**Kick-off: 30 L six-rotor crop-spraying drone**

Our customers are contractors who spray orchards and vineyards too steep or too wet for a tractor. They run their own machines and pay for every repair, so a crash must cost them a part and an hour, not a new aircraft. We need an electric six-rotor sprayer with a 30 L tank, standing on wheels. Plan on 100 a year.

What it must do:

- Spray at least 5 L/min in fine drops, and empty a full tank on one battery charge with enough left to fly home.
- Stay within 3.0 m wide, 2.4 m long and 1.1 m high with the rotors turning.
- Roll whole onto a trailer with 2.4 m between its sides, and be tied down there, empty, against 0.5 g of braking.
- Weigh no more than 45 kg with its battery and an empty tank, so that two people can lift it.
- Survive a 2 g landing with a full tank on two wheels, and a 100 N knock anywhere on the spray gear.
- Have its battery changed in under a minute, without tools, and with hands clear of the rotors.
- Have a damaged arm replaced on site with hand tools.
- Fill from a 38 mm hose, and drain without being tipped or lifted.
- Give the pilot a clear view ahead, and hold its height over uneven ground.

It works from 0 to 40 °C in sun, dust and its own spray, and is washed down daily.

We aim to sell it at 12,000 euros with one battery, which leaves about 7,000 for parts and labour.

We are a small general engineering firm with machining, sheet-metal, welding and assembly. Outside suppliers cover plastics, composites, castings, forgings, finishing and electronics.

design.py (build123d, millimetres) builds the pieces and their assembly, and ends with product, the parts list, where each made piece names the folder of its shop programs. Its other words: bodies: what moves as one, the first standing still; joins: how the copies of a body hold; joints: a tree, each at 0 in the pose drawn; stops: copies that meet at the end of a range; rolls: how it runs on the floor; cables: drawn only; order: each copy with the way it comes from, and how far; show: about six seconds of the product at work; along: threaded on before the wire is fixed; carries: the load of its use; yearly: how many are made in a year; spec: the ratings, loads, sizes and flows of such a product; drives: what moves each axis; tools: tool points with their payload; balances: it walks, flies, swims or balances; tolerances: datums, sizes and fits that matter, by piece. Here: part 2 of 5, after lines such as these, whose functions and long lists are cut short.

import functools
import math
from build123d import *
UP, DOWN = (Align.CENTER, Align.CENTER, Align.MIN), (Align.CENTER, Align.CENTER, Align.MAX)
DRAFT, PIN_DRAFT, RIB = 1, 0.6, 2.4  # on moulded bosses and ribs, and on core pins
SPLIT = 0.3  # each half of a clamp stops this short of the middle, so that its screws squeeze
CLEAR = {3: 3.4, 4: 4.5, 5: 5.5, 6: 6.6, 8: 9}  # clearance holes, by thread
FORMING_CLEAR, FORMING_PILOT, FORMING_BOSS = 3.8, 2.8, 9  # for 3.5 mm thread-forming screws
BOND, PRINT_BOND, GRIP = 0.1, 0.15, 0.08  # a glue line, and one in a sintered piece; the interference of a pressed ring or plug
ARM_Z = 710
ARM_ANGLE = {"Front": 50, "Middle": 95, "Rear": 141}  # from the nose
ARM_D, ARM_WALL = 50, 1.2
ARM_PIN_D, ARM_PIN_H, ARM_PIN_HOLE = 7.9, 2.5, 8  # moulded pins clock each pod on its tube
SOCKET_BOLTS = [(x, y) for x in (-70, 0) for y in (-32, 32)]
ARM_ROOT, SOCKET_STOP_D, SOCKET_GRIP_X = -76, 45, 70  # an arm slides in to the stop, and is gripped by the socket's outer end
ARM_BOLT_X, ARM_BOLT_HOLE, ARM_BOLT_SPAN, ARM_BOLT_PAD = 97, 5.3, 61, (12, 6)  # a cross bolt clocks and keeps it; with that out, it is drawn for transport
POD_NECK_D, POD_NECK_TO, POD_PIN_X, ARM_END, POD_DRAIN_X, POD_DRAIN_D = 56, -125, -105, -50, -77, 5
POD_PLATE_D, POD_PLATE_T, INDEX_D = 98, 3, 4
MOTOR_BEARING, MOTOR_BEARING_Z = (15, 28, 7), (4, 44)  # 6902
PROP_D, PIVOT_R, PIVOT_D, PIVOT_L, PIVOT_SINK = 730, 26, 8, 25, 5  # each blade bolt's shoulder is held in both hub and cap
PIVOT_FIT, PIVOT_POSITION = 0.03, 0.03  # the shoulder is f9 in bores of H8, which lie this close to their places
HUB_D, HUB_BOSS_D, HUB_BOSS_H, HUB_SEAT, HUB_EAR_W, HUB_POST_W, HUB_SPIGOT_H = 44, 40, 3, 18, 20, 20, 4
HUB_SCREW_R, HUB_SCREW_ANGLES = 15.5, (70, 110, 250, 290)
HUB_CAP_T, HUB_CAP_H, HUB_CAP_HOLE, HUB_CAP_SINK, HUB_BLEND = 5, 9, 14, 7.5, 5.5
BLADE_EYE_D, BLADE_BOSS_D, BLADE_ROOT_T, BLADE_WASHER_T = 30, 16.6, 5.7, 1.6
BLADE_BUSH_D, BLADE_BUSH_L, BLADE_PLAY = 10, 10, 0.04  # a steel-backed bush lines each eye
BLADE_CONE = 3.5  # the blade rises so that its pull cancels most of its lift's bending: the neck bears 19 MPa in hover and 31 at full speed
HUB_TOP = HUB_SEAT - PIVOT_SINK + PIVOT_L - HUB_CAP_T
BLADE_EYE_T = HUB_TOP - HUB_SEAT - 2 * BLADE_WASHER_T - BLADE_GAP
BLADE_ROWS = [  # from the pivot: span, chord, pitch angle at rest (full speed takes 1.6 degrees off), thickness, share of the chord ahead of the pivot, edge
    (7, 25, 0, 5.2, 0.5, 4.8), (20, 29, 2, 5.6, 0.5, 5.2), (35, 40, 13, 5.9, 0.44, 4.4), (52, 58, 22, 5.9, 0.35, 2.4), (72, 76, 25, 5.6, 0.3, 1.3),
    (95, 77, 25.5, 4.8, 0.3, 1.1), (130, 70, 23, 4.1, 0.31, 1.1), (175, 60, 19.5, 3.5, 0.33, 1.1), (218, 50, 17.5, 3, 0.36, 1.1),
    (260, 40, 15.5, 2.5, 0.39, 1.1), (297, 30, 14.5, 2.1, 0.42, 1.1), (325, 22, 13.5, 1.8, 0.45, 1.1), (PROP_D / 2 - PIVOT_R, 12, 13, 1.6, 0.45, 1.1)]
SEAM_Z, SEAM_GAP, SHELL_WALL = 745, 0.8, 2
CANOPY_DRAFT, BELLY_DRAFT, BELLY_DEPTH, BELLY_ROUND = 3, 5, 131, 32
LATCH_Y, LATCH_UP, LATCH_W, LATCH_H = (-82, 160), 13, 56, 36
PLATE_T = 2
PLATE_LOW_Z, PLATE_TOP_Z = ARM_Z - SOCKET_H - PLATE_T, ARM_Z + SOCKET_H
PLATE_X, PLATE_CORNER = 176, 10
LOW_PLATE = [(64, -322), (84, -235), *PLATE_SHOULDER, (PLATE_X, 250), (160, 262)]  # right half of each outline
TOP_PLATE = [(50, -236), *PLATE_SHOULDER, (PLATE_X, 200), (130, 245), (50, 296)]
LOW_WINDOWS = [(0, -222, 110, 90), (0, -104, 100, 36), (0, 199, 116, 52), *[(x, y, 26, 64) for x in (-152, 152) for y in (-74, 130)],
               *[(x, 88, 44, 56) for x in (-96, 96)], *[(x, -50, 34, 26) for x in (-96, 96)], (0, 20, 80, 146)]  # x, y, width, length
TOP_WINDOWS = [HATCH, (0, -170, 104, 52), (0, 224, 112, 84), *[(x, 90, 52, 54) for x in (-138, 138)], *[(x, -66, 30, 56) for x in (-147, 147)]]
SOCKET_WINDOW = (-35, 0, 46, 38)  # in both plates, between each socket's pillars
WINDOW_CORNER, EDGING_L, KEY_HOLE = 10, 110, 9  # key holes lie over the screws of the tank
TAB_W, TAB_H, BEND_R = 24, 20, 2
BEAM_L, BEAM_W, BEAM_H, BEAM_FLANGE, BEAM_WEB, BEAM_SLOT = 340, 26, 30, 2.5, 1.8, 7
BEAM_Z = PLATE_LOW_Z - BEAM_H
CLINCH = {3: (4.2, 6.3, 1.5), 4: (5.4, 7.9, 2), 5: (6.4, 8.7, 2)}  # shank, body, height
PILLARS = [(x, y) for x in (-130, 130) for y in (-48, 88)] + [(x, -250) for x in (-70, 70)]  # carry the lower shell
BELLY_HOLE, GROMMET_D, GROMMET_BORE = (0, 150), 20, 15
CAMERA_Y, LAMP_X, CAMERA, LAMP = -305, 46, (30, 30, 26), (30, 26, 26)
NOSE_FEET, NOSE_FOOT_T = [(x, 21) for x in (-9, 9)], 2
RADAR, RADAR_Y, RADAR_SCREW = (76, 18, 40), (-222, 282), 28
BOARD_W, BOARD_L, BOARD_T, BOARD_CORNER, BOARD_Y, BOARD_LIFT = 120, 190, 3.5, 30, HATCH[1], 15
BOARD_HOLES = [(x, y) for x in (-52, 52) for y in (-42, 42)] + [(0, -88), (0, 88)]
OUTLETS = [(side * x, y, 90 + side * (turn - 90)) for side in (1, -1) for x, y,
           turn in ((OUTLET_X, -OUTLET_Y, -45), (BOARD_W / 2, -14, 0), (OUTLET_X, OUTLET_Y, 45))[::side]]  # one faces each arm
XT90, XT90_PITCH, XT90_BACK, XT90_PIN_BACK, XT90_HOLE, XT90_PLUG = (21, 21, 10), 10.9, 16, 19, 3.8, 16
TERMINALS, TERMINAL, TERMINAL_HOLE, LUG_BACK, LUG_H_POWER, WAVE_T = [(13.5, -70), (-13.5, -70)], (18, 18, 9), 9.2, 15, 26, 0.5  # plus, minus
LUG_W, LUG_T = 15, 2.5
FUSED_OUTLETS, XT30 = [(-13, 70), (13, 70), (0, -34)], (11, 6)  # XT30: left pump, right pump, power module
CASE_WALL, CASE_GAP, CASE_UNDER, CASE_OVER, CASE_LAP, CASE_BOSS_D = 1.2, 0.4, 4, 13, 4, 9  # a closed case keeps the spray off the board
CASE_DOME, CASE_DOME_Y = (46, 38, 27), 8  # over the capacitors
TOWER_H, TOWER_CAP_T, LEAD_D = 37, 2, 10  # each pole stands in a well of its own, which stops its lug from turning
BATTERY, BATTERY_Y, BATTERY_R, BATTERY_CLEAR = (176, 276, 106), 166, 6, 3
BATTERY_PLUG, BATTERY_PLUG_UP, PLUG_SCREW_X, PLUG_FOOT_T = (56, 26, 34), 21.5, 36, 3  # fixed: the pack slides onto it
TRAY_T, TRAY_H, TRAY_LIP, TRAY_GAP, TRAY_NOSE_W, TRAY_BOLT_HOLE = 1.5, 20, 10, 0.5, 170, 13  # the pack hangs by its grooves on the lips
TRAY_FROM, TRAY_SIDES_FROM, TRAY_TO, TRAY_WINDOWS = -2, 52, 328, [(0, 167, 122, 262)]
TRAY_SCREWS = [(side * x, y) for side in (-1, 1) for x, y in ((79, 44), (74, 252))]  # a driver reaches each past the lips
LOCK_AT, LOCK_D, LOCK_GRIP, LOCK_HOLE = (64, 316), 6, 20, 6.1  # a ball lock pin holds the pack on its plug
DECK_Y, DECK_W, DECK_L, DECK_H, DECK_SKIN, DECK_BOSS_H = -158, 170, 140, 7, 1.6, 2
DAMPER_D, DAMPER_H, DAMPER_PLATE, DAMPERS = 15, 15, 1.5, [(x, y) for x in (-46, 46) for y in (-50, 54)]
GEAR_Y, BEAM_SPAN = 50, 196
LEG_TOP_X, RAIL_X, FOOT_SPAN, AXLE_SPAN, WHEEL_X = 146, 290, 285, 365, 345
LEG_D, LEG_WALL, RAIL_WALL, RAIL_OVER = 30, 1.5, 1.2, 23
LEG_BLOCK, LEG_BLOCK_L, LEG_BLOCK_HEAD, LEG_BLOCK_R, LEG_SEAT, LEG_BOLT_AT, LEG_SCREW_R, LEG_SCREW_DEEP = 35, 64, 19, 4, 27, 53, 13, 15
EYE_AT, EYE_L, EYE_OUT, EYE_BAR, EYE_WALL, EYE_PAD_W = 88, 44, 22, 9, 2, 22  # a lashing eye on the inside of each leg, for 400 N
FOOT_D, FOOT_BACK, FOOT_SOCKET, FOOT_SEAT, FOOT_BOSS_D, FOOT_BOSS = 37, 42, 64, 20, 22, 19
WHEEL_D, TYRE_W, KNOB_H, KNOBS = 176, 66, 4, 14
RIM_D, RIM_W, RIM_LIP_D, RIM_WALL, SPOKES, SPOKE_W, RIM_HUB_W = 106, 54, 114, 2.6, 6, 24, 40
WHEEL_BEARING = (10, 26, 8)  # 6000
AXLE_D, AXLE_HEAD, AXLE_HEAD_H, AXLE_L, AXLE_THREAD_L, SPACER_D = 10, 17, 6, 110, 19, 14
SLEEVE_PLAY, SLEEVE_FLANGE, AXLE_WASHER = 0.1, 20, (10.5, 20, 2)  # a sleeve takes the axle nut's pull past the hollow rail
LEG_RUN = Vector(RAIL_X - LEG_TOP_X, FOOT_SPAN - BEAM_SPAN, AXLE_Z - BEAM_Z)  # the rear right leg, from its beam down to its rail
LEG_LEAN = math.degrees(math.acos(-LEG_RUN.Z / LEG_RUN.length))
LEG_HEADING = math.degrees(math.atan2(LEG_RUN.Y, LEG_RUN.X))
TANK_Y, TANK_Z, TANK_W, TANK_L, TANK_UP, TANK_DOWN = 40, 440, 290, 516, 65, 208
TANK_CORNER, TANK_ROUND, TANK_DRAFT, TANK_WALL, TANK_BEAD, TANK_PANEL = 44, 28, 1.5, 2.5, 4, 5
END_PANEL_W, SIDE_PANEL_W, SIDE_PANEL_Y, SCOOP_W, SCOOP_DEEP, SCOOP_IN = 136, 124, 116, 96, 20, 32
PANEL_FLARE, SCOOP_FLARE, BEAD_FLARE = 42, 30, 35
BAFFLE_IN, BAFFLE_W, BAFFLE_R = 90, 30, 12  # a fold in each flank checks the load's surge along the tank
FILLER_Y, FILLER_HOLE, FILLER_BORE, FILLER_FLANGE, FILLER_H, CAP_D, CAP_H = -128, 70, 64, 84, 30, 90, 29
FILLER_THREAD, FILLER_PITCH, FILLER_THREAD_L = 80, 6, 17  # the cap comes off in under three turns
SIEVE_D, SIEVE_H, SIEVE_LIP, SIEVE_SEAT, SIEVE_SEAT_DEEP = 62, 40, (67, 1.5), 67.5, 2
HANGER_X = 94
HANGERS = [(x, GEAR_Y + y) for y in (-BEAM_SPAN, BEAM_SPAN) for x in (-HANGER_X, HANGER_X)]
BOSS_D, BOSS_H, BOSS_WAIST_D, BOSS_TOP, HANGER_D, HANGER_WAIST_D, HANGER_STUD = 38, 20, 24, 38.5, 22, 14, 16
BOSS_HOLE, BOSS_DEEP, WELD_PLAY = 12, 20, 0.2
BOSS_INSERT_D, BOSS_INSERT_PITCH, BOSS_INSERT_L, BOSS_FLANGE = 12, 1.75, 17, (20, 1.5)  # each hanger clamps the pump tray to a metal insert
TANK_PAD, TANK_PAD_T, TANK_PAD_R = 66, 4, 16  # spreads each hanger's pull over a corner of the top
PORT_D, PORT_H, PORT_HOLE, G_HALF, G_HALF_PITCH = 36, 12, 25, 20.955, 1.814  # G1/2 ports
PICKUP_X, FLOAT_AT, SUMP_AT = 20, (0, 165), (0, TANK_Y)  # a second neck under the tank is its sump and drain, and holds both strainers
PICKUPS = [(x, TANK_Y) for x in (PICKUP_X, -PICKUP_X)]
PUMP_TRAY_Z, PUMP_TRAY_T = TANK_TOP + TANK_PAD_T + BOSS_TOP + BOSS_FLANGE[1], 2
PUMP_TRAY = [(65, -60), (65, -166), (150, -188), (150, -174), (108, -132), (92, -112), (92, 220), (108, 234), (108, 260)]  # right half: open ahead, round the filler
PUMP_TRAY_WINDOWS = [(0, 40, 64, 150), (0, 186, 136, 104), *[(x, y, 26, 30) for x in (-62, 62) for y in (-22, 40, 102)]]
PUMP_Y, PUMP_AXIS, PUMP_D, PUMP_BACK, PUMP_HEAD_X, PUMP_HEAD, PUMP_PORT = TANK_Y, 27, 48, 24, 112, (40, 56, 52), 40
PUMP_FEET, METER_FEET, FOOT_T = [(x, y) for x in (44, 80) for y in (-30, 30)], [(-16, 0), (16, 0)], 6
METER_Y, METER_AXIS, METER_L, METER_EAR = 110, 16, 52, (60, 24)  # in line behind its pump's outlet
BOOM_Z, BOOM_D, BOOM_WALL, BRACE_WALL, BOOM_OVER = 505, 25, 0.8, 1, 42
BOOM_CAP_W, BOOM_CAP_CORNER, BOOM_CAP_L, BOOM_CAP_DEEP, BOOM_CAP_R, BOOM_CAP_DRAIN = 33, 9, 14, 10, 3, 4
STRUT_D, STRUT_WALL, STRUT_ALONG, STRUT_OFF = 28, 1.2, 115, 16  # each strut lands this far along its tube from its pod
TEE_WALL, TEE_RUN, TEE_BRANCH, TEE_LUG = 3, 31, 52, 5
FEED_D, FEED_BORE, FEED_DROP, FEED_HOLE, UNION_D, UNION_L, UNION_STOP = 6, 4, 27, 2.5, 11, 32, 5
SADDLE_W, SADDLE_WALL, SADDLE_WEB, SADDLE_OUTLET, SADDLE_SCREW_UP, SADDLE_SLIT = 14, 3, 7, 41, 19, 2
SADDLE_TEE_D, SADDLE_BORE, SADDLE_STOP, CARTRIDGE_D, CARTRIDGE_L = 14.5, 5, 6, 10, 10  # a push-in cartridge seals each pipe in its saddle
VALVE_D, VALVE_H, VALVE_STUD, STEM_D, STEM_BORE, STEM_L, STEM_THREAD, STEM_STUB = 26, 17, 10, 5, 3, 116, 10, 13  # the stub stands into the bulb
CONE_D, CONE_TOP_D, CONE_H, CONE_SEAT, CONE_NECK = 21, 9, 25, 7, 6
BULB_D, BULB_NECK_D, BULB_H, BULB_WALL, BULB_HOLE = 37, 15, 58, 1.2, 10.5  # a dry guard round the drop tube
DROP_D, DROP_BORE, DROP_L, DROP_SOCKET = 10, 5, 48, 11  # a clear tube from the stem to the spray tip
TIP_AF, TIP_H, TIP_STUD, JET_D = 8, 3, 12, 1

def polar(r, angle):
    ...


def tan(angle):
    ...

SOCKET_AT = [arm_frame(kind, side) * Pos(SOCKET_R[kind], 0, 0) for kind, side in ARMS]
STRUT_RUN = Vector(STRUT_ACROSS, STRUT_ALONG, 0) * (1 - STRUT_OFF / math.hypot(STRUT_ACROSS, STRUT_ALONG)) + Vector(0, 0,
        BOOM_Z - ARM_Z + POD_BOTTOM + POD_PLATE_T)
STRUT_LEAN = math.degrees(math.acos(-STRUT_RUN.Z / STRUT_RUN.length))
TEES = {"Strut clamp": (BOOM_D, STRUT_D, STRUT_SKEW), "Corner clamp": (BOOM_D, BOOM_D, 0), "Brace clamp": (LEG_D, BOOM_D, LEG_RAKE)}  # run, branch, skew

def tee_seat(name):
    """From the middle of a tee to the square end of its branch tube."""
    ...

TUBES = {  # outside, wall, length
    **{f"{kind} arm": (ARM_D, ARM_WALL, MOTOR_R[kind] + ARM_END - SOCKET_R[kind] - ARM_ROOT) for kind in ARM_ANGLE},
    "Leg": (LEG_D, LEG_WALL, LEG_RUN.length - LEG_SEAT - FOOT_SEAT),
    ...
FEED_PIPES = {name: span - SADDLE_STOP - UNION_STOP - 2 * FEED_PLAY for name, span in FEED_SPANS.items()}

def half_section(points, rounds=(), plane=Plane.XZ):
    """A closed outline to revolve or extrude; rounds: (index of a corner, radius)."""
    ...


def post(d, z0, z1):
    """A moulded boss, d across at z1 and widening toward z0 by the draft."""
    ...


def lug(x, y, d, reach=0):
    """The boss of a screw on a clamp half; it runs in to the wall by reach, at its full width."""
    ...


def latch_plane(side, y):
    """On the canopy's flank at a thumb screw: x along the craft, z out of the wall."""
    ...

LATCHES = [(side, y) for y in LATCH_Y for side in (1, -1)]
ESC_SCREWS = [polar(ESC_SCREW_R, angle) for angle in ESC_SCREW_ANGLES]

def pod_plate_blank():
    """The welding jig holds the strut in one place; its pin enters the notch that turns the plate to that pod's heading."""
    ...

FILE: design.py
def make_pod_plate():
    """Closes the pod, cools its speed controller and carries the strut."""
    with BuildPart() as plate:
        extrude(pod_plate_blank(), POD_PLATE_T)
        with Locations(*ESC_SCREWS):
            Hole(3 / 2)  # M3
    return plate.part


# Propellers

def hub_outline():
    with BuildSketch() as outline:
        Circle(HUB_D / 2)
        SlotCenterToCenter(2 * PIVOT_R, HUB_EAR_W)
        fillet(outline.vertices().filter_by(lambda v: abs(math.hypot(v.X, v.Y) - HUB_D / 2) < 0.01 and abs(v.Y) > 1), HUB_BLEND)
    return outline.sketch


def hub_post():
    with BuildSketch() as outline:
        Circle(HUB_D / 2)
        Rectangle(HUB_POST_W, 2 * HUB_D, mode=Mode.INTERSECT)
    return outline.sketch


HUB_SCREWS, PIVOTS = [polar(HUB_SCREW_R, angle) for angle in HUB_SCREW_ANGLES], [(PIVOT_R, 0), (-PIVOT_R, 0)]


def make_propeller_hub():
    with BuildPart() as hub:
        Cylinder(HUB_BOSS_D / 2, HUB_BOSS_H, align=UP)
        extrude(hub_outline().moved(Pos(0, 0, HUB_BOSS_H)), HUB_SEAT - HUB_BOSS_H)
        extrude(hub_post().moved(Pos(0, 0, HUB_SEAT)), HUB_TOP - HUB_SEAT)
        Cylinder(MOTOR_BEARING[0] / 2, 3 * HUB_TOP, mode=Mode.SUBTRACT)  # H7, on the motor's spigot
        with Locations(*HUB_SCREWS):
            Cylinder(CLEAR[4] / 2, 3 * HUB_TOP, mode=Mode.SUBTRACT)
        with Locations(*PIVOTS):
            Cylinder(6 / 2, 3 * HUB_TOP, mode=Mode.SUBTRACT)  # M6
        with Locations(*[(x, y, HUB_SEAT) for x, y in PIVOTS]):
            Hole(PIVOT_D / 2, PIVOT_SINK)  # H8, on the blade bolt's shoulder
    return hub.part


def make_hub_cap():
    with BuildPart() as cap:
        extrude(hub_outline(), HUB_CAP_T)
        extrude(hub_post(), HUB_CAP_H)
        Hole(HUB_CAP_HOLE / 2)
        with Locations(*[(x, y, HUB_CAP_H) for x, y in HUB_SCREWS]):
            CounterBoreHole(CLEAR[4] / 2, HUB_CAP_SINK / 2, HUB_CAP_H - HUB_CAP_T)
        with Locations(*PIVOTS):
            Hole(PIVOT_D / 2)  # H8
    return cap.part


def blade_point(row, hand, along, up):
    """along: 0 at the leading edge, 1 at the trailing edge; up: off the camber line."""
    x, chord, pitch, _, ahead, _ = row
    s, camber = (ahead - along) * chord, 0.1 * chord * along * (1 - along) * min(pitch / 7, 1)
    cos, sin = polar(1, pitch)
    return Vector(x, hand * (s * cos - camber * sin), s * sin + camber * cos + up + max(x - BLADE_EYE_D / 2, 0) * tan(BLADE_CONE))


BLADE_FOIL = [(0, 0), (0.12, 0.7), (0.35, 1), (0.68, 0.66), (1, 0)]  # share of the chord, share of the thickness


def blade_section(row, hand):
    thick, edge = row[3], row[5]
    faces = [[blade_point(row, hand, along, way * (edge + (thick - edge) * full) / 2) for along, full in BLADE_FOIL] for way in (1, -1)]
    return Wire([Edge.make_spline(faces[0]), Edge.make_line(faces[0][-1], faces[1][-1]), Edge.make_spline(faces[1][::-1]),
                 Edge.make_line(faces[1][0], faces[0][0])])


def blade_span(hand):
    return Solid.make_loft([blade_section(row, hand) for row in BLADE_ROWS])


def blade_eye(bore):
    r, boss = BLADE_EYE_D / 2, BLADE_BOSS_D / 2
    upper = [(r - 0.05, BLADE_ROOT_T / 2), (boss + 0.1, BLADE_ROOT_T / 2), (boss, BLADE_EYE_T / 2)]
    return turned([*[(x, -z) for x, z in upper[::-1]], (r, 0), *upper], bore)


def blade(hand, bore=BLADE_BUSH_D):
    """hand: 1 turns anticlockwise from above."""
    with BuildPart() as part:
        add(blade_span(hand))
        add(blade_eye(bore))
    return part.part


def make_anticlockwise_blade():
    return blade(1)


def make_clockwise_blade():
    return blade(-1)


# Tank

@functools.cache
def tank_block(inset, sunk=0):
    """sunk: the panels' floor lies this far in, and runs out over the rounds."""
    with BuildPart() as block:
        for way, height in ((1, TANK_UP), (-1, TANK_DOWN)):
            with BuildSketch():
                RectangleRounded(TANK_W - 2 * (inset + sunk), TANK_L - 2 * (inset + sunk), TANK_CORNER - inset - sunk)
            extrude(amount=way * (height - inset + sunk / 4), taper=TANK_DRAFT)
        for k in (0, -1):
            fillet(block.faces().sort_by(Axis.Z)[k].edges(), TANK_ROUND - inset)
    return block.part


@functools.cache
def tank_body(inset):
    """The tank as a solid. Sunk panels and a bead stiffen it."""
    back, cos = TANK_ROUND + 3 * TANK_PANEL, math.cos(math.radians(PANEL_FLARE))
    with BuildPart() as panels:
        for turn, reach, places, width in ((0, TANK_L / 2, [0], END_PANEL_W), (180, TANK_L / 2, [0], END_PANEL_W),
                                           *[(turn, TANK_W / 2, [-SIDE_PANEL_Y, SIDE_PANEL_Y], SIDE_PANEL_W) for turn in (90, 270)]):
            for x in places:
                with BuildSketch(Plane(Rot(0, 0, turn) * Plane.XZ.offset(reach - back).location)):
                    with Locations((x, 0)):
                        Trapezoid(width + 2 * (inset / cos - back * tan(PANEL_FLARE)), 2 * TANK_DOWN + 20, 90 + TANK_DRAFT, rotation=180)
                extrude(amount=back + 2, taper=-PANEL_FLARE)
    with BuildPart() as body:
        add(tank_block(inset))
        add(panels.part - tank_block(inset, TANK_PANEL), mode=Mode.SUBTRACT)
        grow = inset * tan(45 - SCOOP_FLARE / 2)
        with BuildSketch(Plane.XY.offset(TANK_UP - SCOOP_DEEP - inset)):  # the scoop under the filler
            with Locations((0, -TANK_L / 2)):
                RectangleRounded(SCOOP_W - SCOOP_DEEP + 2 * grow, 2 * (SCOOP_IN + grow), 8 + grow)
        extrude(amount=2 * SCOOP_DEEP, taper=-SCOOP_FLARE, mode=Mode.SUBTRACT)
        grow = TANK_BEAD - inset / math.cos(math.radians(BEAD_FLARE))
        with BuildSketch():
            RectangleRounded(TANK_W + 2 * grow, TANK_L + 2 * grow, TANK_CORNER + grow)
        extrude(amount=4 * TANK_BEAD, both=True, taper=BEAD_FLARE)
        with BuildSketch():  # the baffle's folds
            with Locations((-TANK_W / 2, 0), (TANK_W / 2, 0)):
                RectangleRounded(2 * (BAFFLE_IN + inset), BAFFLE_W + 2 * inset, BAFFLE_R + inset)
        extrude(amount=TANK_DOWN + 10, both=True, taper=-TANK_DRAFT, mode=Mode.SUBTRACT)
    return body.part


TANK_HOLES = [((0, FILLER_Y), FILLER_HOLE), *[(at, PORT_HOLE) for at in (*PICKUPS, FLOAT_AT)], *[(at, BOSS_HOLE) for at in HANGERS]]  # in its top


@functools.cache
def make_tank():
    with BuildPart() as tank:
        add(tank_body(0))
        add(tank_body(TANK_WALL), mode=Mode.SUBTRACT)
        for (x, y), d, z in [*[(*hole, TANK_UP) for hole in TANK_HOLES], (SUMP_AT, FILLER_HOLE, -TANK_DOWN)]:
            with Locations((x, y - TANK_Y, z)):
                Cylinder(d / 2, 4 * TANK_WALL, mode=Mode.SUBTRACT)
    return tank.part


FILLER_ROOT = FILLER_THREAD / 2 - 4
FILLER_PROFILE = [((FILLER_HOLE - WELD_PLAY) / 2, -TANK_WALL), ((FILLER_HOLE - WELD_PLAY) / 2, 0), (FILLER_FLANGE / 2, 0), (FILLER_FLANGE / 2, 4),
                  (FILLER_ROOT, 4), (FILLER_ROOT, FILLER_H - FILLER_THREAD_L),
                  (FILLER_THREAD / 2, FILLER_H - FILLER_THREAD_L), (FILLER_THREAD / 2, FILLER_H - 1.5), (FILLER_THREAD / 2 - 1.5, FILLER_H)]
BOSS_SPIGOT = TANK_PAD_T + TANK_WALL
BOSS_PROFILE = [((BOSS_HOLE - WELD_PLAY) / 2, -BOSS_SPIGOT), ((BOSS_HOLE - WELD_PLAY) / 2, 0), (BOSS_D / 2, 0), (BOSS_D / 2, BOSS_H - 2),
                (BOSS_D / 2 - 2, BOSS_H), (BOSS_WAIST_D / 2, BOSS_H), (BOSS_WAIST_D / 2, BOSS_TOP)]
PORT_PROFILE = [((PORT_HOLE - WELD_PLAY) / 2, -TANK_WALL), ((PORT_HOLE - WELD_PLAY) / 2, 0), (PORT_D / 2, 0), (PORT_D / 2, PORT_H - 1),
                (PORT_D / 2 - 1, PORT_H)]
HANGER_L = BEAM_Z - PUMP_TRAY_Z - PUMP_TRAY_T
HANGER_PROFILE = [(3.2, -HANGER_STUD), (4, 0.8 - HANGER_STUD), (4, -2), (3.1, -2), (3.1, 0), (HANGER_D / 2, 0), (HANGER_D / 2, 14), (HANGER_WAIST_D / 2, 22),
                  (HANGER_WAIST_D / 2, HANGER_L - 28),
                  (HANGER_D / 2, HANGER_L - 20), (HANGER_D / 2, HANGER_L)]  # the stud is M8
TOMMY_D, TOMMY_Z = 4, 7


def turned(profile, bore=0):
    """A piece for the lathe: its outside from end to end, round a plain bore."""
    with BuildPart() as piece:
        revolve(half_section([(bore / 2, profile[0][1]), *profile, (bore / 2, profile[-1][1])]), Axis.Z)
    return piece.part


def make_filler_neck():
    with BuildPart() as neck:
        add(turned(FILLER_PROFILE, FILLER_BORE))
        with Locations((0, 0, FILLER_H)):
            Hole(SIEVE_SEAT / 2, SIEVE_SEAT_DEEP)
    return neck.part


def tank_pad_outline():
    """About its boss, with the tank's corner toward +x and +y."""
    with BuildSketch() as outline:
        with Locations((BOSS_D / 2, BOSS_D / 2)):
            RectangleRounded(TANK_PAD, TANK_PAD, TANK_PAD_R, align=(Align.MAX, Align.MAX))
    return outline.sketch


def make_tank_pad():
    with BuildPart() as pad:
        extrude(tank_pad_outline(), TANK_PAD_T)
        Hole(BOSS_HOLE / 2)
    return pad.part


def make_tank_boss():
    with BuildPart() as boss:
        add(turned(BOSS_PROFILE))
        with Locations((0, 0, BOSS_TOP)):
            Hole(BOSS_INSERT_D / 2, BOSS_DEEP)  # M12
    return boss.part


def make_tank_port():
    return turned(PORT_PROFILE, G_HALF)


def make_hanger():
    with BuildPart() as hanger:
        add(turned(HANGER_PROFILE))
        with Locations((0, 0, HANGER_L)):
            Hole(6 / 2, LEG_SCREW_DEEP)  # M6
        with Locations((0, 0, TOMMY_Z)):
            Cylinder(TOMMY_D / 2, 2 * HANGER_D, rotation=(0, 90, 0), mode=Mode.SUBTRACT)
    return hanger.part


# Wheels

def rim_half_profiles(stock):
    r, w, hub, (_, seat, wide) = RIM_D / 2, RIM_W / 2, RIM_HUB_W / 2, WHEEL_BEARING
    barrel = [(r - RIM_WALL - 0.4, 0), (r, 0), (r, w - RIM_WALL - 0.4), (RIM_LIP_D / 2, w - RIM_WALL), (RIM_LIP_D / 2, w), (r - RIM_WALL + 0.2, w)]
    boss = [(seat / 2 - 2, 0), (seat / 2 + 3, 0), (seat / 2 + 2.6, hub), (seat / 2 + 0.4, hub), ((seat - GRIP) / 2 - stock, hub - 0.4 - stock),
            ((seat - GRIP) / 2 - stock, hub - wide), (seat / 2 - 1.7, hub - wide)]
    return barrel, boss


def make_rim(stock=0):
    """stock: what the mould leaves in the bearing seats, to be bored out."""
    with BuildPart() as rim:
        for profile in rim_half_profiles(stock):
            revolve(half_section(profile), Axis.Z)
        inner, outer = WHEEL_BEARING[1] / 2 + 1, RIM_D / 2 - 1.5
        with BuildSketch():
            with PolarLocations((inner + outer) / 2, SPOKES):
                Rectangle(outer - inner, 3.4)
        extrude(amount=SPOKE_W / 2, taper=2 * DRAFT)
        mirror(about=Plane.XY)
    return rim.part


def tyre_section(r, w, inset=0):
    """A crowned tread with round shoulders, on beads that sit between the rim's lips."""
    seat, lip = RIM_W / 2 - RIM_WALL - 0.4 - inset, RIM_LIP_D / 2 + 0.5 + inset
    r, w = r - inset, w - inset
    with BuildSketch(Plane.XZ) as section:
        with BuildLine():
            Polyline((RIM_D / 2 + inset, 0), (RIM_D / 2 + inset, seat), (lip, seat), (lip + 3, w - 1))
            Spline((lip + 3, w - 1), (r - 9, w - 1.5), (r - 2.5, w - 12), (r, 0), tangents=((1, 0.3), (0, -1)))
            mirror(about=Plane.XZ)
        make_face()
    return section.sketch


def make_tyre():
    step = 360 / KNOBS
    with BuildPart() as knobs:
        for z, turn, length, width, skew in ((7.5, 0, 23, 11, 35), (-7.5, step / 2, 23, 11, -35), (26, step / 2, 21, 19, 12), (-26, 0, 21, 19, -12)):
            with BuildSketch(*[Plane(Rot(0, 0, turn + k * step) * Plane.YZ.offset(WHEEL_D / 2 - 16).location) for k in range(KNOBS)]):
                with Locations((0, z)):
                    Rectangle(length, width, rotation=skew)
            extrude(amount=20)
        revolve(tyre_section(WHEEL_D / 2, TYRE_W / 2), Axis.Z, mode=Mode.INTERSECT)
    with BuildPart() as tyre:
        revolve(tyre_section(WHEEL_D / 2 - KNOB_H, TYRE_W / 2 - 2), Axis.Z)
        add(knobs.part)
        revolve(tyre_section(WHEEL_D / 2 - KNOB_H, TYRE_W / 2 - 2, 3), Axis.Z, mode=Mode.SUBTRACT)
    return tyre.part


# Centre frame

def mirrored(half, radius):
    """A plate's outline from its right half."""
    points = half + [(-x, y) for x, y in half[::-1]]
    return half_section(points, [(k, radius) for k in range(len(points))], Plane.XY)


def windows(places):
    with BuildSketch() as cuts:
        for x, y, width, length in places:
            with Locations((x, y)):
                RectangleRounded(width, length, WINDOW_CORNER)
    return cuts.sketch


def flange(width, angle, leg, t, r):
    """A bend and its leg, rising from the edge x = 0 of a sheet that lies on z = 0."""
    centre, out, along = Vector(0, t + r), Vector(*polar(1, angle - 90)), Vector(*polar(leg, angle))
    with BuildPart() as bent:
        with BuildSketch(Plane.XZ):
            with BuildLine():
                CenterArc(centre, r, -90, angle)
                CenterArc(centre, r + t, -90, angle)
                Polyline(centre + out * r, centre + out * r + along, centre + out * (r + t) + along, centre + out * (r + t))
                Line((0, 0), (0, t))
            make_face()
        extrude(amount=width / 2, both=True)
    return bent.part


def flat(place):
    return place.position.X, place.position.Y


FRAME_BOLTS = [flat(socket * Pos(*bolt)) for socket in SOCKET_AT for bolt in SOCKET_BOLTS]
BEAM_Y = (GEAR_Y - BEAM_SPAN, GEAR_Y + BEAM_SPAN)
LEG_SCREW_X = [side * LEG_TOP_X + way * LEG_SCREW_R for side in (1, -1) for way in (1, -1)]
LEG_SCREWS = [(x, y) for y in BEAM_Y for x in LEG_SCREW_X]
BOARD_SCREWS = [(x, BOARD_Y + y) for x, y in BOARD_HOLES]
NOSE_SCREWS = [(middle + x, CAMERA_Y + y) for middle in (0, -LAMP_X, LAMP_X) for x, y in NOSE_FEET]
RADAR_SCREWS = [(way * RADAR_SCREW, y) for y in RADAR_Y for way in (1, -1)]
DECK_DAMPERS = [(x, DECK_Y + y) for x, y in DAMPERS]
LOW_PLATE_HOLES = {CLEAR[5]: FRAME_BOLTS, CLEAR[6]: LEG_SCREWS + HANGERS, CLEAR[4]: PILLARS, CLINCH[3][0]: NOSE_SCREWS + BOARD_SCREWS, GROMMET_D: [BELLY_HOLE]}
TOP_PLATE_HOLES = {CLEAR[5]: FRAME_BOLTS, CLINCH[4][0]: TRAY_SCREWS, CLEAR[4]: DECK_DAMPERS, CLEAR[3]: RADAR_SCREWS, KEY_HOLE: HANGERS}


def pierced(outline, holes, cuts=()):
    with BuildSketch() as blank:
        add(outline)
        for d, places in holes.items():
            with Locations(*places):
                Circle(d / 2, mode=Mode.SUBTRACT)
        if cuts:
            add(windows(cuts), mode=Mode.SUBTRACT)
    return blank.sketch


def frame_plate(half, holes, cuts):
    with BuildSketch() as blank:
        add(pierced(mirrored(half, PLATE_CORNER), holes, cuts))
        with Locations(*[Pos(0, 0, -ARM_Z) * socket for socket in SOCKET_AT]):
            add(windows([SOCKET_WINDOW]), mode=Mode.SUBTRACT)
    return blank.sketch


def make_bottom_plate():
    with BuildPart() as plate:
        extrude(frame_plate(LOW_PLATE, LOW_PLATE_HOLES, LOW_WINDOWS), PLATE_T)
    return plate.part


TAB_BACK = SHELL_WALL + PLATE_T + BEND_R  # from the canopy's face to the axis of a tab's bend
TAB_HOLE_UP = (SEAM_Z + LATCH_UP - PLATE_TOP_Z - PLATE_T - BEND_R) / math.cos(math.radians(CANOPY_DRAFT)) - TAB_BACK * tan(CANOPY_DRAFT)


def tab_root(side, y):
    """Where a canopy tab's bend starts on the top plate: x points out, and the tab's face meets the canopy."""
    wall = latch_plane(side, y)
    centre = wall.origin - wall.z_dir * TAB_BACK - wall.y_dir * math.copysign(TAB_HOLE_UP, wall.y_dir.Z)
    return Plane((centre.X, centre.Y, 0), x_dir=(wall.z_dir.X, wall.z_dir.Y, 0), z_dir=(0, 0, 1))


def top_plate_base():
    with BuildSketch() as base:
        add(frame_plate(TOP_PLATE, TOP_PLATE_HOLES, TOP_WINDOWS))
        with Locations(*[tab_root(*latch) for latch in LATCHES]):
            Rectangle(PLATE_CORNER, TAB_W, align=(Align.MAX, Align.CENTER))
    return base.sketch


def make_top_plate():
    with BuildPart() as plate:
        extrude(top_plate_base(), PLATE_T)
        with Locations(*[tab_root(*latch) for latch in LATCHES]):
            add(flange(TAB_W, 90 + CANOPY_DRAFT, TAB_H, PLATE_T, BEND_R))
        with Locations(*[Pos(0, 0, SEAM_Z - PLATE_TOP_Z) * latch_plane(*latch).location for latch in LATCHES]):
            Cylinder(CLINCH[5][0] / 2, 6 * SHELL_WALL, mode=Mode.SUBTRACT)
    return plate.part


def beam_section():
    """An I with two webs, between which the bolts pass. Returns the outline and the void."""
    w, h, web = BEAM_W / 2, BEAM_H / 2, BEAM_SLOT / 2 + BEAM_WEB
    right = [(w, -h), (w, BEAM_FLANGE - h), (web + 1, BEAM_FLANGE - h), (web, BEAM_FLANGE + 1 - h), (web, h - BEAM_FLANGE - 1), (web + 1, h - BEAM_FLANGE),
             (w, h - BEAM_FLANGE), (w, h)]
    void = [(BEAM_SLOT / 2, BEAM_FLANGE - h), (BEAM_SLOT / 2, h - BEAM_FLANGE)]
    return [half + [(-y, z) for y, z in half[::-1]] for half in (right, void)]


BEAM_HOLES = [*LEG_SCREW_X, -HANGER_X, HANGER_X]


def make_beam():
    outline, void = beam_section()
    with BuildPart() as beam:
        extrude(half_section(outline, plane=Plane.YZ), BEAM_L / 2, both=True)
        extrude(half_section(void, plane=Plane.YZ), BEAM_L, both=True, mode=Mode.SUBTRACT)
        with Locations(*[(x, 0) for x in BEAM_HOLES]):
            Hole(CLEAR[6] / 2)
    return beam.part


def board_outline():
    w, l = BOARD_W / 2, BOARD_L / 2
    half = [(w - BOARD_CORNER, -l), (w, BOARD_CORNER - l), (w, l - BOARD_CORNER), (w - BOARD_CORNER, l)]
    return half + [(-x, y) for x, y in half[::-1]]


OUTLET_PINS = [flat(Pos(x, y) * Rot(0, 0, turn) * Pos(-XT90_PIN_BACK, way * XT90_PITCH / 2)) for x, y, turn in OUTLETS for way in (1, -1)]  # minus, plus


def make_power_board():
    with BuildPart() as board:
        extrude(pierced(half_section(board_outline(), plane=Plane.XY), {3.2: BOARD_HOLES, XT90_HOLE: OUTLET_PINS, TERMINAL_HOLE: TERMINALS}), BOARD_T)
    return board.part


def case_outline(grow):
    with BuildSketch() as outline:
        add(half_section(board_outline(), plane=Plane.XY))
        offset(amount=grow)
    return outline.sketch


def make_board_tray():
    """Stands on the bottom plate by six legs, and reaches up to the board's top face."""
    with BuildPart() as tray:
        extrude(case_outline(CASE_GAP + CASE_WALL).moved(Pos(0, 0, -CASE_UNDER - CASE_WALL)), CASE_UNDER + CASE_WALL + BOARD_T - 0.2)
        extrude(case_outline(CASE_GAP).moved(Pos(0, 0, -CASE_UNDER)), BOARD_LIFT, mode=Mode.SUBTRACT)
        with Locations(*BOARD_HOLES):
            Cylinder(CASE_BOSS_D / 2 - 1, BOARD_LIFT, align=DOWN)
            Hole(CLEAR[3] / 2)
    return tray.part


def pole_wells(grow):
    """Round each terminal and its lug."""
    with BuildSketch() as wells:
        with Locations(*TERMINALS):
            Rectangle(TERMINAL[0] + 2 * grow, TERMINAL[1] + 2 * grow)
            SlotCenterPoint((0, LUG_BACK / 2), (0, 0), LUG_W + 2 * grow)
    return wells.sketch


TOWER_SCREW, CASE_FOOT_T = (0, TERMINALS[0][1]), 2


def make_board_cover():
    """Sits on the board's top face at z = 0, and laps down over the tray."""
    inside = 2 * CASE_GAP + CASE_WALL
    with BuildPart() as cover:
        extrude(case_outline(inside + CASE_WALL).moved(Pos(0, 0, -CASE_LAP)), CASE_LAP + CASE_OVER + CASE_WALL)
        extrude(case_outline(inside).moved(Pos(0, 0, -CASE_LAP)), CASE_LAP + CASE_OVER, mode=Mode.SUBTRACT)
        for grow, mode in ((CASE_WALL, Mode.ADD), (0, Mode.SUBTRACT)):
            with BuildSketch(Plane.XY.offset(CASE_OVER)):
                with Locations((0, CASE_DOME_Y)):
                    RectangleRounded(CASE_DOME[0] + 2 * grow, CASE_DOME[1] + 2 * grow, 8 + grow)
            extrude(amount=CASE_DOME[2] - CASE_OVER + grow, mode=mode)
        with BuildSketch(Plane.XY.offset(CASE_GAP)):
            add(pole_wells(CASE_GAP + CASE_WALL))
            with Locations(TOWER_SCREW):
                Rectangle(TERMINALS[0][0], FORMING_BOSS)
        extrude(amount=TOWER_H - CASE_GAP)
        extrude(pole_wells(CASE_GAP), TOWER_H, mode=Mode.SUBTRACT)
        with Locations((*TOWER_SCREW, TOWER_H)):
            Hole(FORMING_PILOT / 2, TOWER_H / 2)
        with Locations(*BOARD_HOLES):
            Cylinder(CASE_BOSS_D / 2, CASE_OVER, align=UP)
        with Locations(*[(x, y, CASE_OVER + CASE_WALL) for x, y in BOARD_HOLES]):
            CounterBoreHole(CLEAR[3] / 2, CASE_BOSS_D / 2 - CASE_WALL, CASE_OVER + CASE_WALL - CASE_FOOT_T)
        with Locations(*[Pos(x, y, XT90[2] + CASE_GAP) * Rot(0, 0, turn) for x, y, turn in OUTLETS]):
            Box(4 * inside, XT90[1] + 2 * CASE_GAP, 2 * XT90[2], align=DOWN, mode=Mode.SUBTRACT)
        with Locations(*[(x, y, CASE_OVER) for x, y in FUSED_OUTLETS]):
            Box(*XT30, 4 * CASE_WALL, mode=Mode.SUBTRACT)
    return cover.part


def make_pole_cap():
    """Roofs both wells; it slides round the leads from the front."""
    (x, y), grow = TERMINALS[0], CASE_GAP + CASE_WALL
    with BuildPart() as cap:
        with BuildSketch():
            with Locations((0, y - TERMINAL[1] / 2 - grow)):
                RectangleRounded(2 * (x + grow) + TERMINAL[0], (TERMINAL[1] + LUG_W) / 2 + LUG_BACK + 2 * grow, 3, align=(Align.CENTER, Align.MIN))
            with Locations(*[(x, y + 2 * LUG_BACK) for x, y in TERMINALS]):
                SlotCenterToCenter(2 * LUG_BACK, LEAD_D + 2 * CASE_GAP, rotation=90, mode=Mode.SUBTRACT)
            with Locations(TOWER_SCREW):
                Circle(FORMING_CLEAR / 2, mode=Mode.SUBTRACT)
        extrude(amount=TOWER_CAP_T)
    return cap.part


TRAY_HALF, TRAY_SIDE_L = BATTERY[0] / 2 + TRAY_GAP - TRAY_T, TRAY_TO - TRAY_SIDES_FROM  # the floor ends where the bends start
TRAY_ROOTS = [Plane(Pos(side * TRAY_HALF, TRAY_TO - TRAY_SIDE_L / 2) * Rot(0, 0, 90 - 90 * side)) for side in (1, -1)]
TRAY_WALL, TRAY_LEDGE = TRAY_H - 4 * TRAY_T, TRAY_LIP - 2 * TRAY_T  # the flats of each side
PLUG_Y = BATTERY_Y - BATTERY[1] / 2
PLUG_SCREWS = [(x, PLUG_Y - BATTERY_PLUG[1] / 2) for x in (-PLUG_SCREW_X, PLUG_SCREW_X)]


def battery_tray_base():
    with BuildSketch() as outline:
        with Locations((0, TRAY_TO)):
            RectangleRounded(TRAY_NOSE_W, TRAY_TO - TRAY_FROM, WINDOW_CORNER, align=(Align.CENTER, Align.MAX))
            Rectangle(2 * TRAY_HALF, TRAY_SIDE_L, align=(Align.CENTER, Align.MAX))
    return pierced(outline.sketch, {CLEAR[4]: TRAY_SCREWS, CLINCH[4][0]: PLUG_SCREWS, LOCK_HOLE: [LOCK_AT],
                                    TRAY_BOLT_HOLE: [(x, y) for x, y in FRAME_BOLTS if abs(x) < TRAY_HALF and y > 0]}, TRAY_WINDOWS)


def make_battery_tray():
    with BuildPart() as tray:
        extrude(battery_tray_base(), TRAY_T)
        with Locations(*TRAY_ROOTS):
            add(flange(TRAY_SIDE_L, 90, TRAY_WALL, TRAY_T, TRAY_T))
            with Locations(Pos(2 * TRAY_T, 0, 2 * TRAY_T + TRAY_WALL) * Rot(0, -90, 0)):
                add(flange(TRAY_SIDE_L, 90, TRAY_LEDGE, TRAY_T, TRAY_T))
    return tray.part


def make_deck():
    """A flat top for the modules, on a grid of ribs."""
    with BuildPart() as deck:
        with BuildSketch():
            RectangleRounded(DECK_W, DECK_L, 12)
        extrude(amount=DECK_H)
        with BuildSketch():
            with GridLocations((DECK_W - 2) / 4, (DECK_L - 2) / 4, 4, 4):
                RectangleRounded((DECK_W - 2) / 4 - 2, (DECK_L - 2) / 4 - 2, 10)
            with Locations(*DAMPERS):
                Circle(DAMPER_D / 2, mode=Mode.SUBTRACT)
        extrude(amount=DECK_H - DECK_SKIN, mode=Mode.SUBTRACT)
        with Locations(*[(x, y, DECK_H) for x, y in DAMPERS]):
            CounterBoreHole(CLEAR[4] / 2, 4.5, DECK_H - DECK_BOSS_H)
    return deck.part


# The second pump is the first turned about the tank's middle, and its pickup, hoses and flow meter turn with it
PUMP_AT = [Pos(0, PUMP_Y, PUMP_TRAY_Z + PUMP_TRAY_T) * Rot(0, 0, turn) for turn in (0, 180)]
METER_AT = [pump * Pos(PUMP_HEAD_X, METER_Y, 0) for pump in PUMP_AT]
PUMP_SCREWS = [flat(at * Pos(*foot)) for places, feet in ((PUMP_AT, PUMP_FEET), (METER_AT, METER_FEET)) for at in places for foot in feet]


def make_pump_tray():
    with BuildSketch() as outline:
        add(mirrored(PUMP_TRAY, 6))
        with Locations(*[flat(meter * Pos(-METER_EAR[0] / 10, 0)) for meter in METER_AT]):
            RectangleRounded(*METER_EAR, 6)
    with BuildPart() as tray:
        extrude(pierced(outline.sketch, {CLEAR[8]: HANGERS, CLEAR[4]: PUMP_SCREWS}, PUMP_TRAY_WINDOWS), PUMP_TRAY_T)
    return tray.part

# Tubes, each along z from its first end

TUBE_HOLES = {  # right across the tube: size, place, and the turn from x
    **{f"{kind} arm": [(ARM_BOLT_HOLE, ARM_BOLT_X - ARM_ROOT, 90), (ARM_PIN_HOLE, TUBES[f"{kind} arm"][2] - ARM_END + POD_PIN_X, 0)] for kind in ARM_ANGLE},
    "Leg": [(CLEAR[5], LEG_BOLT_AT - LEG_SEAT, 0)],
    "Rail": [(SPACER_D, z, 0) for z in (RAIL_OVER, TUBES["Rail"][2] - RAIL_OVER)],
}
STRUT_L = STRUT_RUN.length - tee_seat("Strut clamp")


def tube(d, wall, length):
    with BuildPart() as stock:
        Cylinder(d / 2, length, align=UP)
        Hole(d / 2 - wall)
    return stock.part


def cut_tube(name):
    with BuildPart() as piece:
        add(tube(*TUBES[name]))
        for d, z, turn in TUBE_HOLES.get(name, []):
            with Locations(Pos(0, 0, z) * Rot(0, 0, turn)):
                Cylinder(d / 2, 2 * ARM_D, rotation=(0, 90, 0), mode=Mode.SUBTRACT)
    return piece.part


def make_front_arm():
    return cut_tube("Front arm")


def make_middle_arm():
    return cut_tube("Middle arm")


def make_rear_arm():
    return cut_tube("Rear arm")


def make_leg():
    return cut_tube("Leg")


def make_rail():
    return cut_tube("Rail")


def make_brace():
    return cut_tube("Brace")


def make_right_boom():
    return cut_tube("Right boom")


def make_left_boom():
    return cut_tube("Left boom")


def make_front_boom():
    return cut_tube("Front boom")


def make_rear_boom():
    return cut_tube("Rear boom")


def make_strut():
    with BuildPart() as strut:
        add(tube(STRUT_D, STRUT_WALL, STRUT_L + STRUT_D))
        split(bisect_by=Plane((0, 0, STRUT_L), z_dir=(tan(STRUT_LEAN), 0, 1)), keep=Keep.BOTTOM)
    return strut.part


# Landing gear

LEG_PLANE = Plane(Rot(0, 180 - LEG_LEAN, 0) * Rot(0, 0, 90))  # in a leg socket: z runs down the leg, x along the cross bolt
LEG_SOCKET_SCREWS = [polar(way * LEG_SCREW_R, hand * LEG_HEADING) for way in (1, -1) for hand in (1, -1)]  # one pair for each hand


def leg_socket_outline():
    """Seen along the cross bolt: a square head under the beam, and a sleeve that leans with the leg."""
    down, across, half = Vector(*polar(1, LEG_LEAN - 90)), Vector(*polar(1, LEG_LEAN)), LEG_BLOCK / 2
    corners = [(-LEG_BLOCK_HEAD, 0), (-LEG_BLOCK_HEAD, -LEG_BLOCK_HEAD), down * (LEG_SEAT - 3) - across * half, down * LEG_BLOCK_L - across * half,
               down * LEG_BLOCK_L + across * half, (half / across.X, 0)]
    return half_section([tuple(Vector(corner))[:2] for corner in corners], [(1, LEG_BLOCK_R), (2, 2 * LEG_BLOCK_R)])


def make_leg_socket():
    with BuildPart() as socket:
        extrude(leg_socket_outline(), LEG_BLOCK / 2, both=True)
        with Locations(LEG_PLANE.offset(LEG_SEAT)):
            Cylinder((LEG_D + BOND) / 2, LEG_BLOCK_L, align=UP, mode=Mode.SUBTRACT)
        with Locations(LEG_PLANE.offset(LEG_BOLT_AT)):
            Cylinder(CLEAR[5] / 2, 2 * LEG_BLOCK, rotation=(0, 90, 0), mode=Mode.SUBTRACT)
        with Locations(*LEG_SOCKET_SCREWS):
            Hole(6 / 2, LEG_SCREW_DEEP)  # M6
    return socket.part


def make_leg_eye():
    """Bonded to the leg, whose axis is z; the loop stands toward x."""
    seat = LEG_D / 2 + PRINT_BOND
    with BuildPart() as eye:
        Cylinder(seat + EYE_WALL, EYE_L)
        Box(LEG_D, EYE_PAD_W, EYE_L, align=(Align.MIN, Align.CENTER, Align.CENTER), mode=Mode.INTERSECT)
        with BuildSketch(Plane.XZ):
            with Locations((seat + EYE_OUT, 0)):
                RectangleRounded(2 * EYE_OUT + EYE_BAR, EYE_L, EYE_OUT - 2, align=(Align.MAX, Align.CENTER))
            offset(amount=-EYE_BAR, mode=Mode.SUBTRACT)
        extrude(amount=EYE_BAR / 2, both=True)
        split(bisect_by=Plane.YZ)
        Hole(seat)
    return eye.part


def foot(hand):
    """Joins a leg to its rail, about the point where they cross. The axle lies toward y = hand."""
    up = Plane((0, 0, 0), z_dir=(-LEG_RUN.X, -hand * LEG_RUN.Y, -LEG_RUN.Z))
    along, reach, r, bore = Plane((0, 0, 0), z_dir=(0, hand, 0)), AXLE_SPAN - FOOT_SPAN, FOOT_D / 2, LEG_D / 2 + PRINT_BOND
    with BuildPart() as fitting:
        with Locations(along):
            add(turned([(r - 1.5, -FOOT_BACK), (r, 2 - FOOT_BACK), (r, reach + RAIL_OVER - 1), (r - 1, reach + RAIL_OVER)]))
        with Locations(up):
            add(turned([(r - 0.5, 0), (r - 0.5, FOOT_SOCKET - 2), (r - 2, FOOT_SOCKET)]))
        with Locations((0, hand * reach, 0)):
            Cylinder(FOOT_BOSS_D / 2, 2 * FOOT_BOSS, rotation=(0, 90, 0))
            Cylinder(SPACER_D / 2 + PRINT_BOND, 3 * FOOT_BOSS, rotation=(0, 90, 0), mode=Mode.SUBTRACT)
        with Locations(up.offset(FOOT_SEAT)):
            Cylinder(bore, FOOT_SOCKET, align=UP, mode=Mode.SUBTRACT)
        with Locations(along):
            Cylinder(bore, 4 * reach, mode=Mode.SUBTRACT)
    return fitting.part


def make_right_hand_foot():
    return foot(1)


def make_left_hand_foot():
    return foot(-1)


AXLE_COLLAR, AXLE_PLAY = 1, 0.02
AXLE_PROFILE = [(AXLE_D / 2 - 1, -AXLE_L), (AXLE_D / 2, 1 - AXLE_L), (AXLE_D / 2, AXLE_THREAD_L - AXLE_L - 2.5), (3.9, AXLE_THREAD_L - AXLE_L - 2.5),
                (3.9, AXLE_THREAD_L - AXLE_L),
                ((AXLE_D - AXLE_PLAY) / 2, AXLE_THREAD_L - AXLE_L), ((AXLE_D - AXLE_PLAY) / 2, 0), (SPACER_D / 2, 0),
                (SPACER_D / 2, AXLE_COLLAR)]  # M10 at the tip
SPACER_BORE, INNER_SPACER, OUTER_SPACER = 10.2, RIM_HUB_W - 2 * WHEEL_BEARING[2], WHEEL_X - RAIL_X - FOOT_BOSS - RIM_HUB_W / 2


def make_axle():
    with BuildPart() as axle:
        add(turned(AXLE_PROFILE))
        with BuildSketch(Plane.XY.offset(AXLE_COLLAR)):
            RegularPolygon(AXLE_HEAD / 2, 6, major_radius=False)
        extrude(amount=AXLE_HEAD_H)
    return axle.part


def make_bearing_spacer():
    return tube(SPACER_D, (SPACER_D - SPACER_BORE) / 2, INNER_SPACER)


SLEEVE_PROFILE = [((SPACER_D - SLEEVE_PLAY) / 2 - 0.5, -2 * FOOT_BOSS), ((SPACER_D - SLEEVE_PLAY) / 2, 0.5 - 2 * FOOT_BOSS), ((SPACER_D - SLEEVE_PLAY) / 2, 0),
                  (SLEEVE_FLANGE / 2, 0),
                  (SLEEVE_FLANGE / 2, 3), (SPACER_D / 2, 6), (SPACER_D / 2, OUTER_SPACER)]


def make_wheel_spacer():
    """Its flange lies on the foot at z = 0, and its sleeve runs through foot and rail to the nut's washer."""
    return turned(SLEEVE_PROFILE, SPACER_BORE)


# Booms and nozzles

def tee_lugs(name, hand):
    """One in each crotch, where it squeezes both tubes: the first is the clearance hole."""
    run, branch, skew = TEES[name]
    y = run / 2 + TEE_LUG
    return [((way * (branch / 2 + TEE_LUG) + y * math.sin(math.radians(hand * skew))) / math.cos(math.radians(skew)), y) for way in (1, -1)]


def tee_bore(name, hand, over):
    """The run goes through; the branch stops on a cone."""
    (run, branch, skew), seat = TEES[name], tee_seat(name)
    with BuildPart() as bore:
        Cylinder(run / 2, 2 * (TEE_RUN + over), rotation=(0, 90, 0))
        with Locations(Rot(0, 0, -hand * skew) * Rot(-90, 0, 0)):
            add(turned([(run / 2 - 1.5, 0), (branch / 2 - 1, seat - 1), (branch / 2, seat), (branch / 2, TEE_BRANCH + over)]))
    return bore.part


def tee_half(name, hand):
    """The run lies along x, and the branch leans from y toward x = hand."""
    (run, branch, skew), seat = TEES[name], tee_seat(name)
    with BuildPart() as half:
        with Locations(Rot(0, 90, 0)):
            add(turned([(run / 2, -TEE_RUN), (run / 2 + TEE_WALL, 1 - TEE_RUN), (run / 2 + TEE_WALL, TEE_RUN - 1), (run / 2, TEE_RUN)]))
        with Locations(Rot(0, 0, -hand * skew) * Rot(-90, 0, 0)):
            add(turned([(run / 2, 0), (branch / 2 + TEE_WALL, seat - 2), (branch / 2 + TEE_WALL, TEE_BRANCH - 1), (branch / 2, TEE_BRANCH)]))
        for x, y in tee_lugs(name, hand):
            add(lug(x, y, FORMING_BOSS))
        split(bisect_by=Plane.XY.offset(SPLIT))
        add(tee_bore(name, hand, 1), mode=Mode.SUBTRACT)
        for at, d in zip(tee_lugs(name, hand), (FORMING_CLEAR, FORMING_PILOT)):
            with Locations(at):
                Hole(d / 2)
    return half.part


def make_right_strut_clamp():
    return tee_half("Strut clamp", 1)


def make_left_strut_clamp():
    return tee_half("Strut clamp", -1)


def make_corner_clamp():
    return tee_half("Corner clamp", 1)


def make_right_brace_clamp():
    return tee_half("Brace clamp", 1)


def make_left_brace_clamp():
    return tee_half("Brace clamp", -1)


def make_boom_cap():
    """The tube's end lies on z = 0."""
    with BuildPart() as cap:
        with BuildSketch(Plane.XY.offset(-BOOM_CAP_DEEP)):
            RectangleRounded(BOOM_CAP_W, BOOM_CAP_W, BOOM_CAP_CORNER)
        extrude(amount=BOOM_CAP_L)
        fillet(cap.faces().sort_by(Axis.Z)[-1].edges(), BOOM_CAP_R)
        Cylinder(BOOM_D / 2 + PRINT_BOND, BOOM_CAP_DEEP, align=DOWN, mode=Mode.SUBTRACT)
        Hole(BOOM_CAP_DRAIN / 2)
    return cap.part


SADDLE_BOSS, SADDLE_EAR, OUTLET_DEEP = 10, 4.5, VALVE_STUD + 1


def saddle_outline():
    """Across the boom: a slit ring with two ears, and the web that carries the tee below it."""
    with BuildSketch() as outline:
        Circle(BOOM_D / 2 + SADDLE_WALL)
        with Locations((0, SADDLE_SCREW_UP - 2)):
            RectangleRounded(2 * SADDLE_EAR + SADDLE_SLIT, 12, 2)
        with Locations((0, -FEED_DROP)):
            Rectangle(SADDLE_WEB, FEED_DROP / 2, align=(Align.CENTER, Align.MIN))
    return outline.sketch


def saddle_cores():
    """What the mould's halves form between them: the boom's bore, the slit and the tee's passage."""
    with BuildSketch() as cores:
        Circle(BOOM_D / 2)
        Rectangle(SADDLE_SLIT, BOOM_D, align=(Align.CENTER, Align.MIN))
        with Locations((0, -FEED_DROP)):
            Circle(SADDLE_BORE / 2)
    return cores.sketch


SADDLE_PORTS = [Pos(0, 0, -FEED_DROP) * Rot(0, way * 90, 0) * Pos(0, 0, SADDLE_STOP) for way in (-1, 1)]  # each cartridge's seat: z points out


def saddle_pin():
    """The slide that cores the outlet, at the tapping size of M5."""
    return Solid.make_cylinder(4.2 / 2, 2 * SADDLE_OUTLET, Plane((0, 0, -FEED_DROP), z_dir=(0, 0, -1)))


def cartridge_seat(stock=0):
    """stock: what the mould's tapered pin leaves to be reamed out."""
    r = CARTRIDGE_D / 2
    return turned([(SADDLE_BORE / 2 - 0.5, stock - (r - SADDLE_BORE / 2 + 0.5) * tan(31)), (r - stock, stock), (r - stock / 2, CARTRIDGE_L + 1)])


def saddle_blank():
    """As moulded: x lies along the boom."""
    with BuildPart() as saddle:
        extrude(Plane.YZ * saddle_outline(), SADDLE_W / 2, both=True, taper=DRAFT)
        with Locations((0, 0, -SADDLE_OUTLET)):
            Cylinder(SADDLE_BOSS / 2, SADDLE_OUTLET - FEED_DROP, align=UP)
        with Locations(*SADDLE_PORTS):
            add(post(SADDLE_TEE_D, -SADDLE_STOP, CARTRIDGE_L))
            add(cartridge_seat(0.3), mode=Mode.SUBTRACT)
        extrude(Plane.YZ * saddle_cores(), SADDLE_W, both=True, mode=Mode.SUBTRACT)
        add(saddle_pin(), mode=Mode.SUBTRACT)
    return saddle.part


def make_saddle():
    with BuildPart() as saddle:
        add(saddle_blank())
        with Locations(*SADDLE_PORTS):
            add(cartridge_seat(), mode=Mode.SUBTRACT)
        with Locations(Plane((0, 0, -SADDLE_OUTLET), z_dir=(0, 0, -1))):
            Hole(5 / 2, OUTLET_DEEP)  # M5
        with Locations(Plane((0, 0, SADDLE_SCREW_UP), z_dir=(0, 1, 0))):
            Hole(CLEAR[3] / 2)
    return saddle.part


def feed_pipe(name):
    return tube(FEED_D, (FEED_D - FEED_BORE) / 2, FEED_PIPES[name])


def make_long_feed_pipe():
    return feed_pipe("Long feed pipe")


def make_long_link_pipe():
    return feed_pipe("Long link pipe")


def make_short_feed_pipe():
    return feed_pipe("Short feed pipe")


def make_short_end_pipe():
    return feed_pipe("Short end pipe")


def make_short_link_pipe():
    return feed_pipe("Short link pipe")


CONE_INSIDE = [(BULB_NECK_D / 2 + 2 * BOND, 0), (BULB_NECK_D / 2 + BOND, CONE_SEAT), (BULB_NECK_D / 2 - 1.5, CONE_SEAT),
               (STEM_D / 2 + BOND / 2, CONE_H - CONE_NECK), (STEM_D / 2 + BOND, CONE_H)]
CONE_OUTSIDE = [(CONE_D / 2, 0), (CONE_D / 2 - 0.3, CONE_SEAT + 2), (CONE_TOP_D / 2 + 0.5, CONE_H - CONE_NECK), (CONE_TOP_D / 2, CONE_H)]


def make_nozzle_socket():
    with BuildPart() as socket:
        revolve(half_section(CONE_OUTSIDE + CONE_INSIDE[::-1]), Axis.Z)
    return socket.part


def bulb_body(inset, over=0):
    """A pear, with its tip on z = 0."""
    r, neck = BULB_D / 2 - inset, BULB_NECK_D / 2 - inset
    belly, top = Vector(0, BULB_D / 2), BULB_H + over
    with BuildPart() as body:
        with BuildSketch(Plane.XZ):
            with BuildLine():
                CenterArc(belly, r, -90, 120)
                Spline(belly + Vector(*polar(r, 30)), (neck, BULB_H - CONE_SEAT - 1), tangents=(polar(1, 120), (0, 1)))
                Polyline((neck, BULB_H - CONE_SEAT - 1), (neck, top), (0, top), (0, inset))
            make_face()
        revolve(axis=Axis.Z)
    return body.part


def make_nozzle_bulb():
    with BuildPart() as bulb:
        add(bulb_body(0))
        add(bulb_body(BULB_WALL, 1), mode=Mode.SUBTRACT)
        Cylinder(BULB_HOLE / 2, 4 * BULB_WALL, mode=Mode.SUBTRACT)
    return bulb.part


def make_drop_tube():
    """Its top is bonded over the stem's stub; the spray tip screws into its foot."""
    with BuildPart() as drop:
        add(tube(DROP_D, (DROP_D - DROP_BORE) / 2, DROP_L))
        Cylinder(6 / 2, TIP_STUD + 1, align=UP, mode=Mode.SUBTRACT)  # M6
        with Locations((0, 0, DROP_L)):
            Hole((STEM_D + BOND) / 2, DROP_SOCKET + 1)
    return drop.part


# Bought pieces: fasteners, to their standards

CAP_HEADS = {3: (5.5, 3, 2.5), 4: (7, 4, 3), 5: (8.5, 5, 4), 6: (10, 6, 5)}  # ISO 4762: across, high, key
BUTTON_HEADS = {3: (5.7, 1.65, 2), 4: (7.6, 2.2, 2.5), 5: (9.5, 2.75, 3), 6: (10.5, 3.3, 4)}  # ISO 7380
PAN_HEADS = {3.5: (6.6, 2.9, 2.5)}


def screw(shank, head, key):
    """shank and head: outlines from the tip upward; the head bears on z = 0."""
    with BuildPart() as piece:
        add(turned(shank + head))
        with BuildSketch(Plane.XY.offset(head[-1][1])):
            RegularPolygon(key / 2, 6, major_radius=False)
        extrude(amount=-0.55 * min(head[-1][1], 6), mode=Mode.SUBTRACT)
    return piece.part


def shank(d, length):
    return [(0.38 * d, -length), (d / 2, 0.12 * d - length), (d / 2, 0)]


@functools.cache
def cap_screw(d, length):
    across, high, key = CAP_HEADS[d]
    return screw(shank(d, length), [(across / 2, 0), (across / 2, 0.9 * high), (0.45 * across, high)], key)


@functools.cache
def button_screw(d, length):
    across, high, key = BUTTON_HEADS[d]
    return screw(shank(d, length), [(across / 2, 0), (across / 2, 0.15 * high), (0.45 * across, 0.45 * high), (0.24 * across, high)], key)


@functools.cache
def forming_screw(d, length):
    across, high, key = PAN_HEADS[d]
    return screw([(0.1 * d, -length), (d / 2, 0.8 * d - length), (d / 2, 0)], [(across / 2, 0), (across / 2, 0.58 * high), (0.34 * across, high)], key)


def shoulder_screw():
    """ISO 7379, 8 x 25 with M6: its shoulder seats on z = 0."""
    r = (PIVOT_D - PIVOT_FIT) / 2
    return screw([(2.4, -11), (3, -10.4), (3, -2.6), (2.3, -2.6), (2.3, 0), (r, 0), (r, PIVOT_L)], [(6.5, PIVOT_L), (6.5, PIVOT_L + 5), (6, PIVOT_L + 5.5)], 4)


def thumb_screw():
    with BuildPart() as piece:
        add(turned(shank(5, 10) + [(9.5, 0), (10, 0.5), (10, 3.5), (9.5, 4)]))
        with PolarLocations(10, 24):
            Cylinder(0.6, 4, align=UP, mode=Mode.SUBTRACT)
    return piece.part


def hexagon(across, z0, z1):
    with BuildPart() as prism:
        with BuildSketch(Plane.XY.offset(z0)):
            RegularPolygon(across / 2, 6, major_radius=False)
        extrude(amount=z1 - z0)
    return prism.part


def nut(d, across, high, collar=0):
    with BuildPart() as piece:
        add(hexagon(across, 0, high))
        if collar:
            add(turned([(0.47 * across, high), (0.4 * across, high + collar)]))
        Hole(d / 2)
    return piece.part


def clinch_nut(d):
    hole, body, high = CLINCH[d]
    return turned([(hole / 2, -0.9), (hole / 2, 0), (body / 2, 0), (body / 2, high)], d)


def ring(bore, outside, high):
    return tube(outside, (outside - bore) / 2, high)
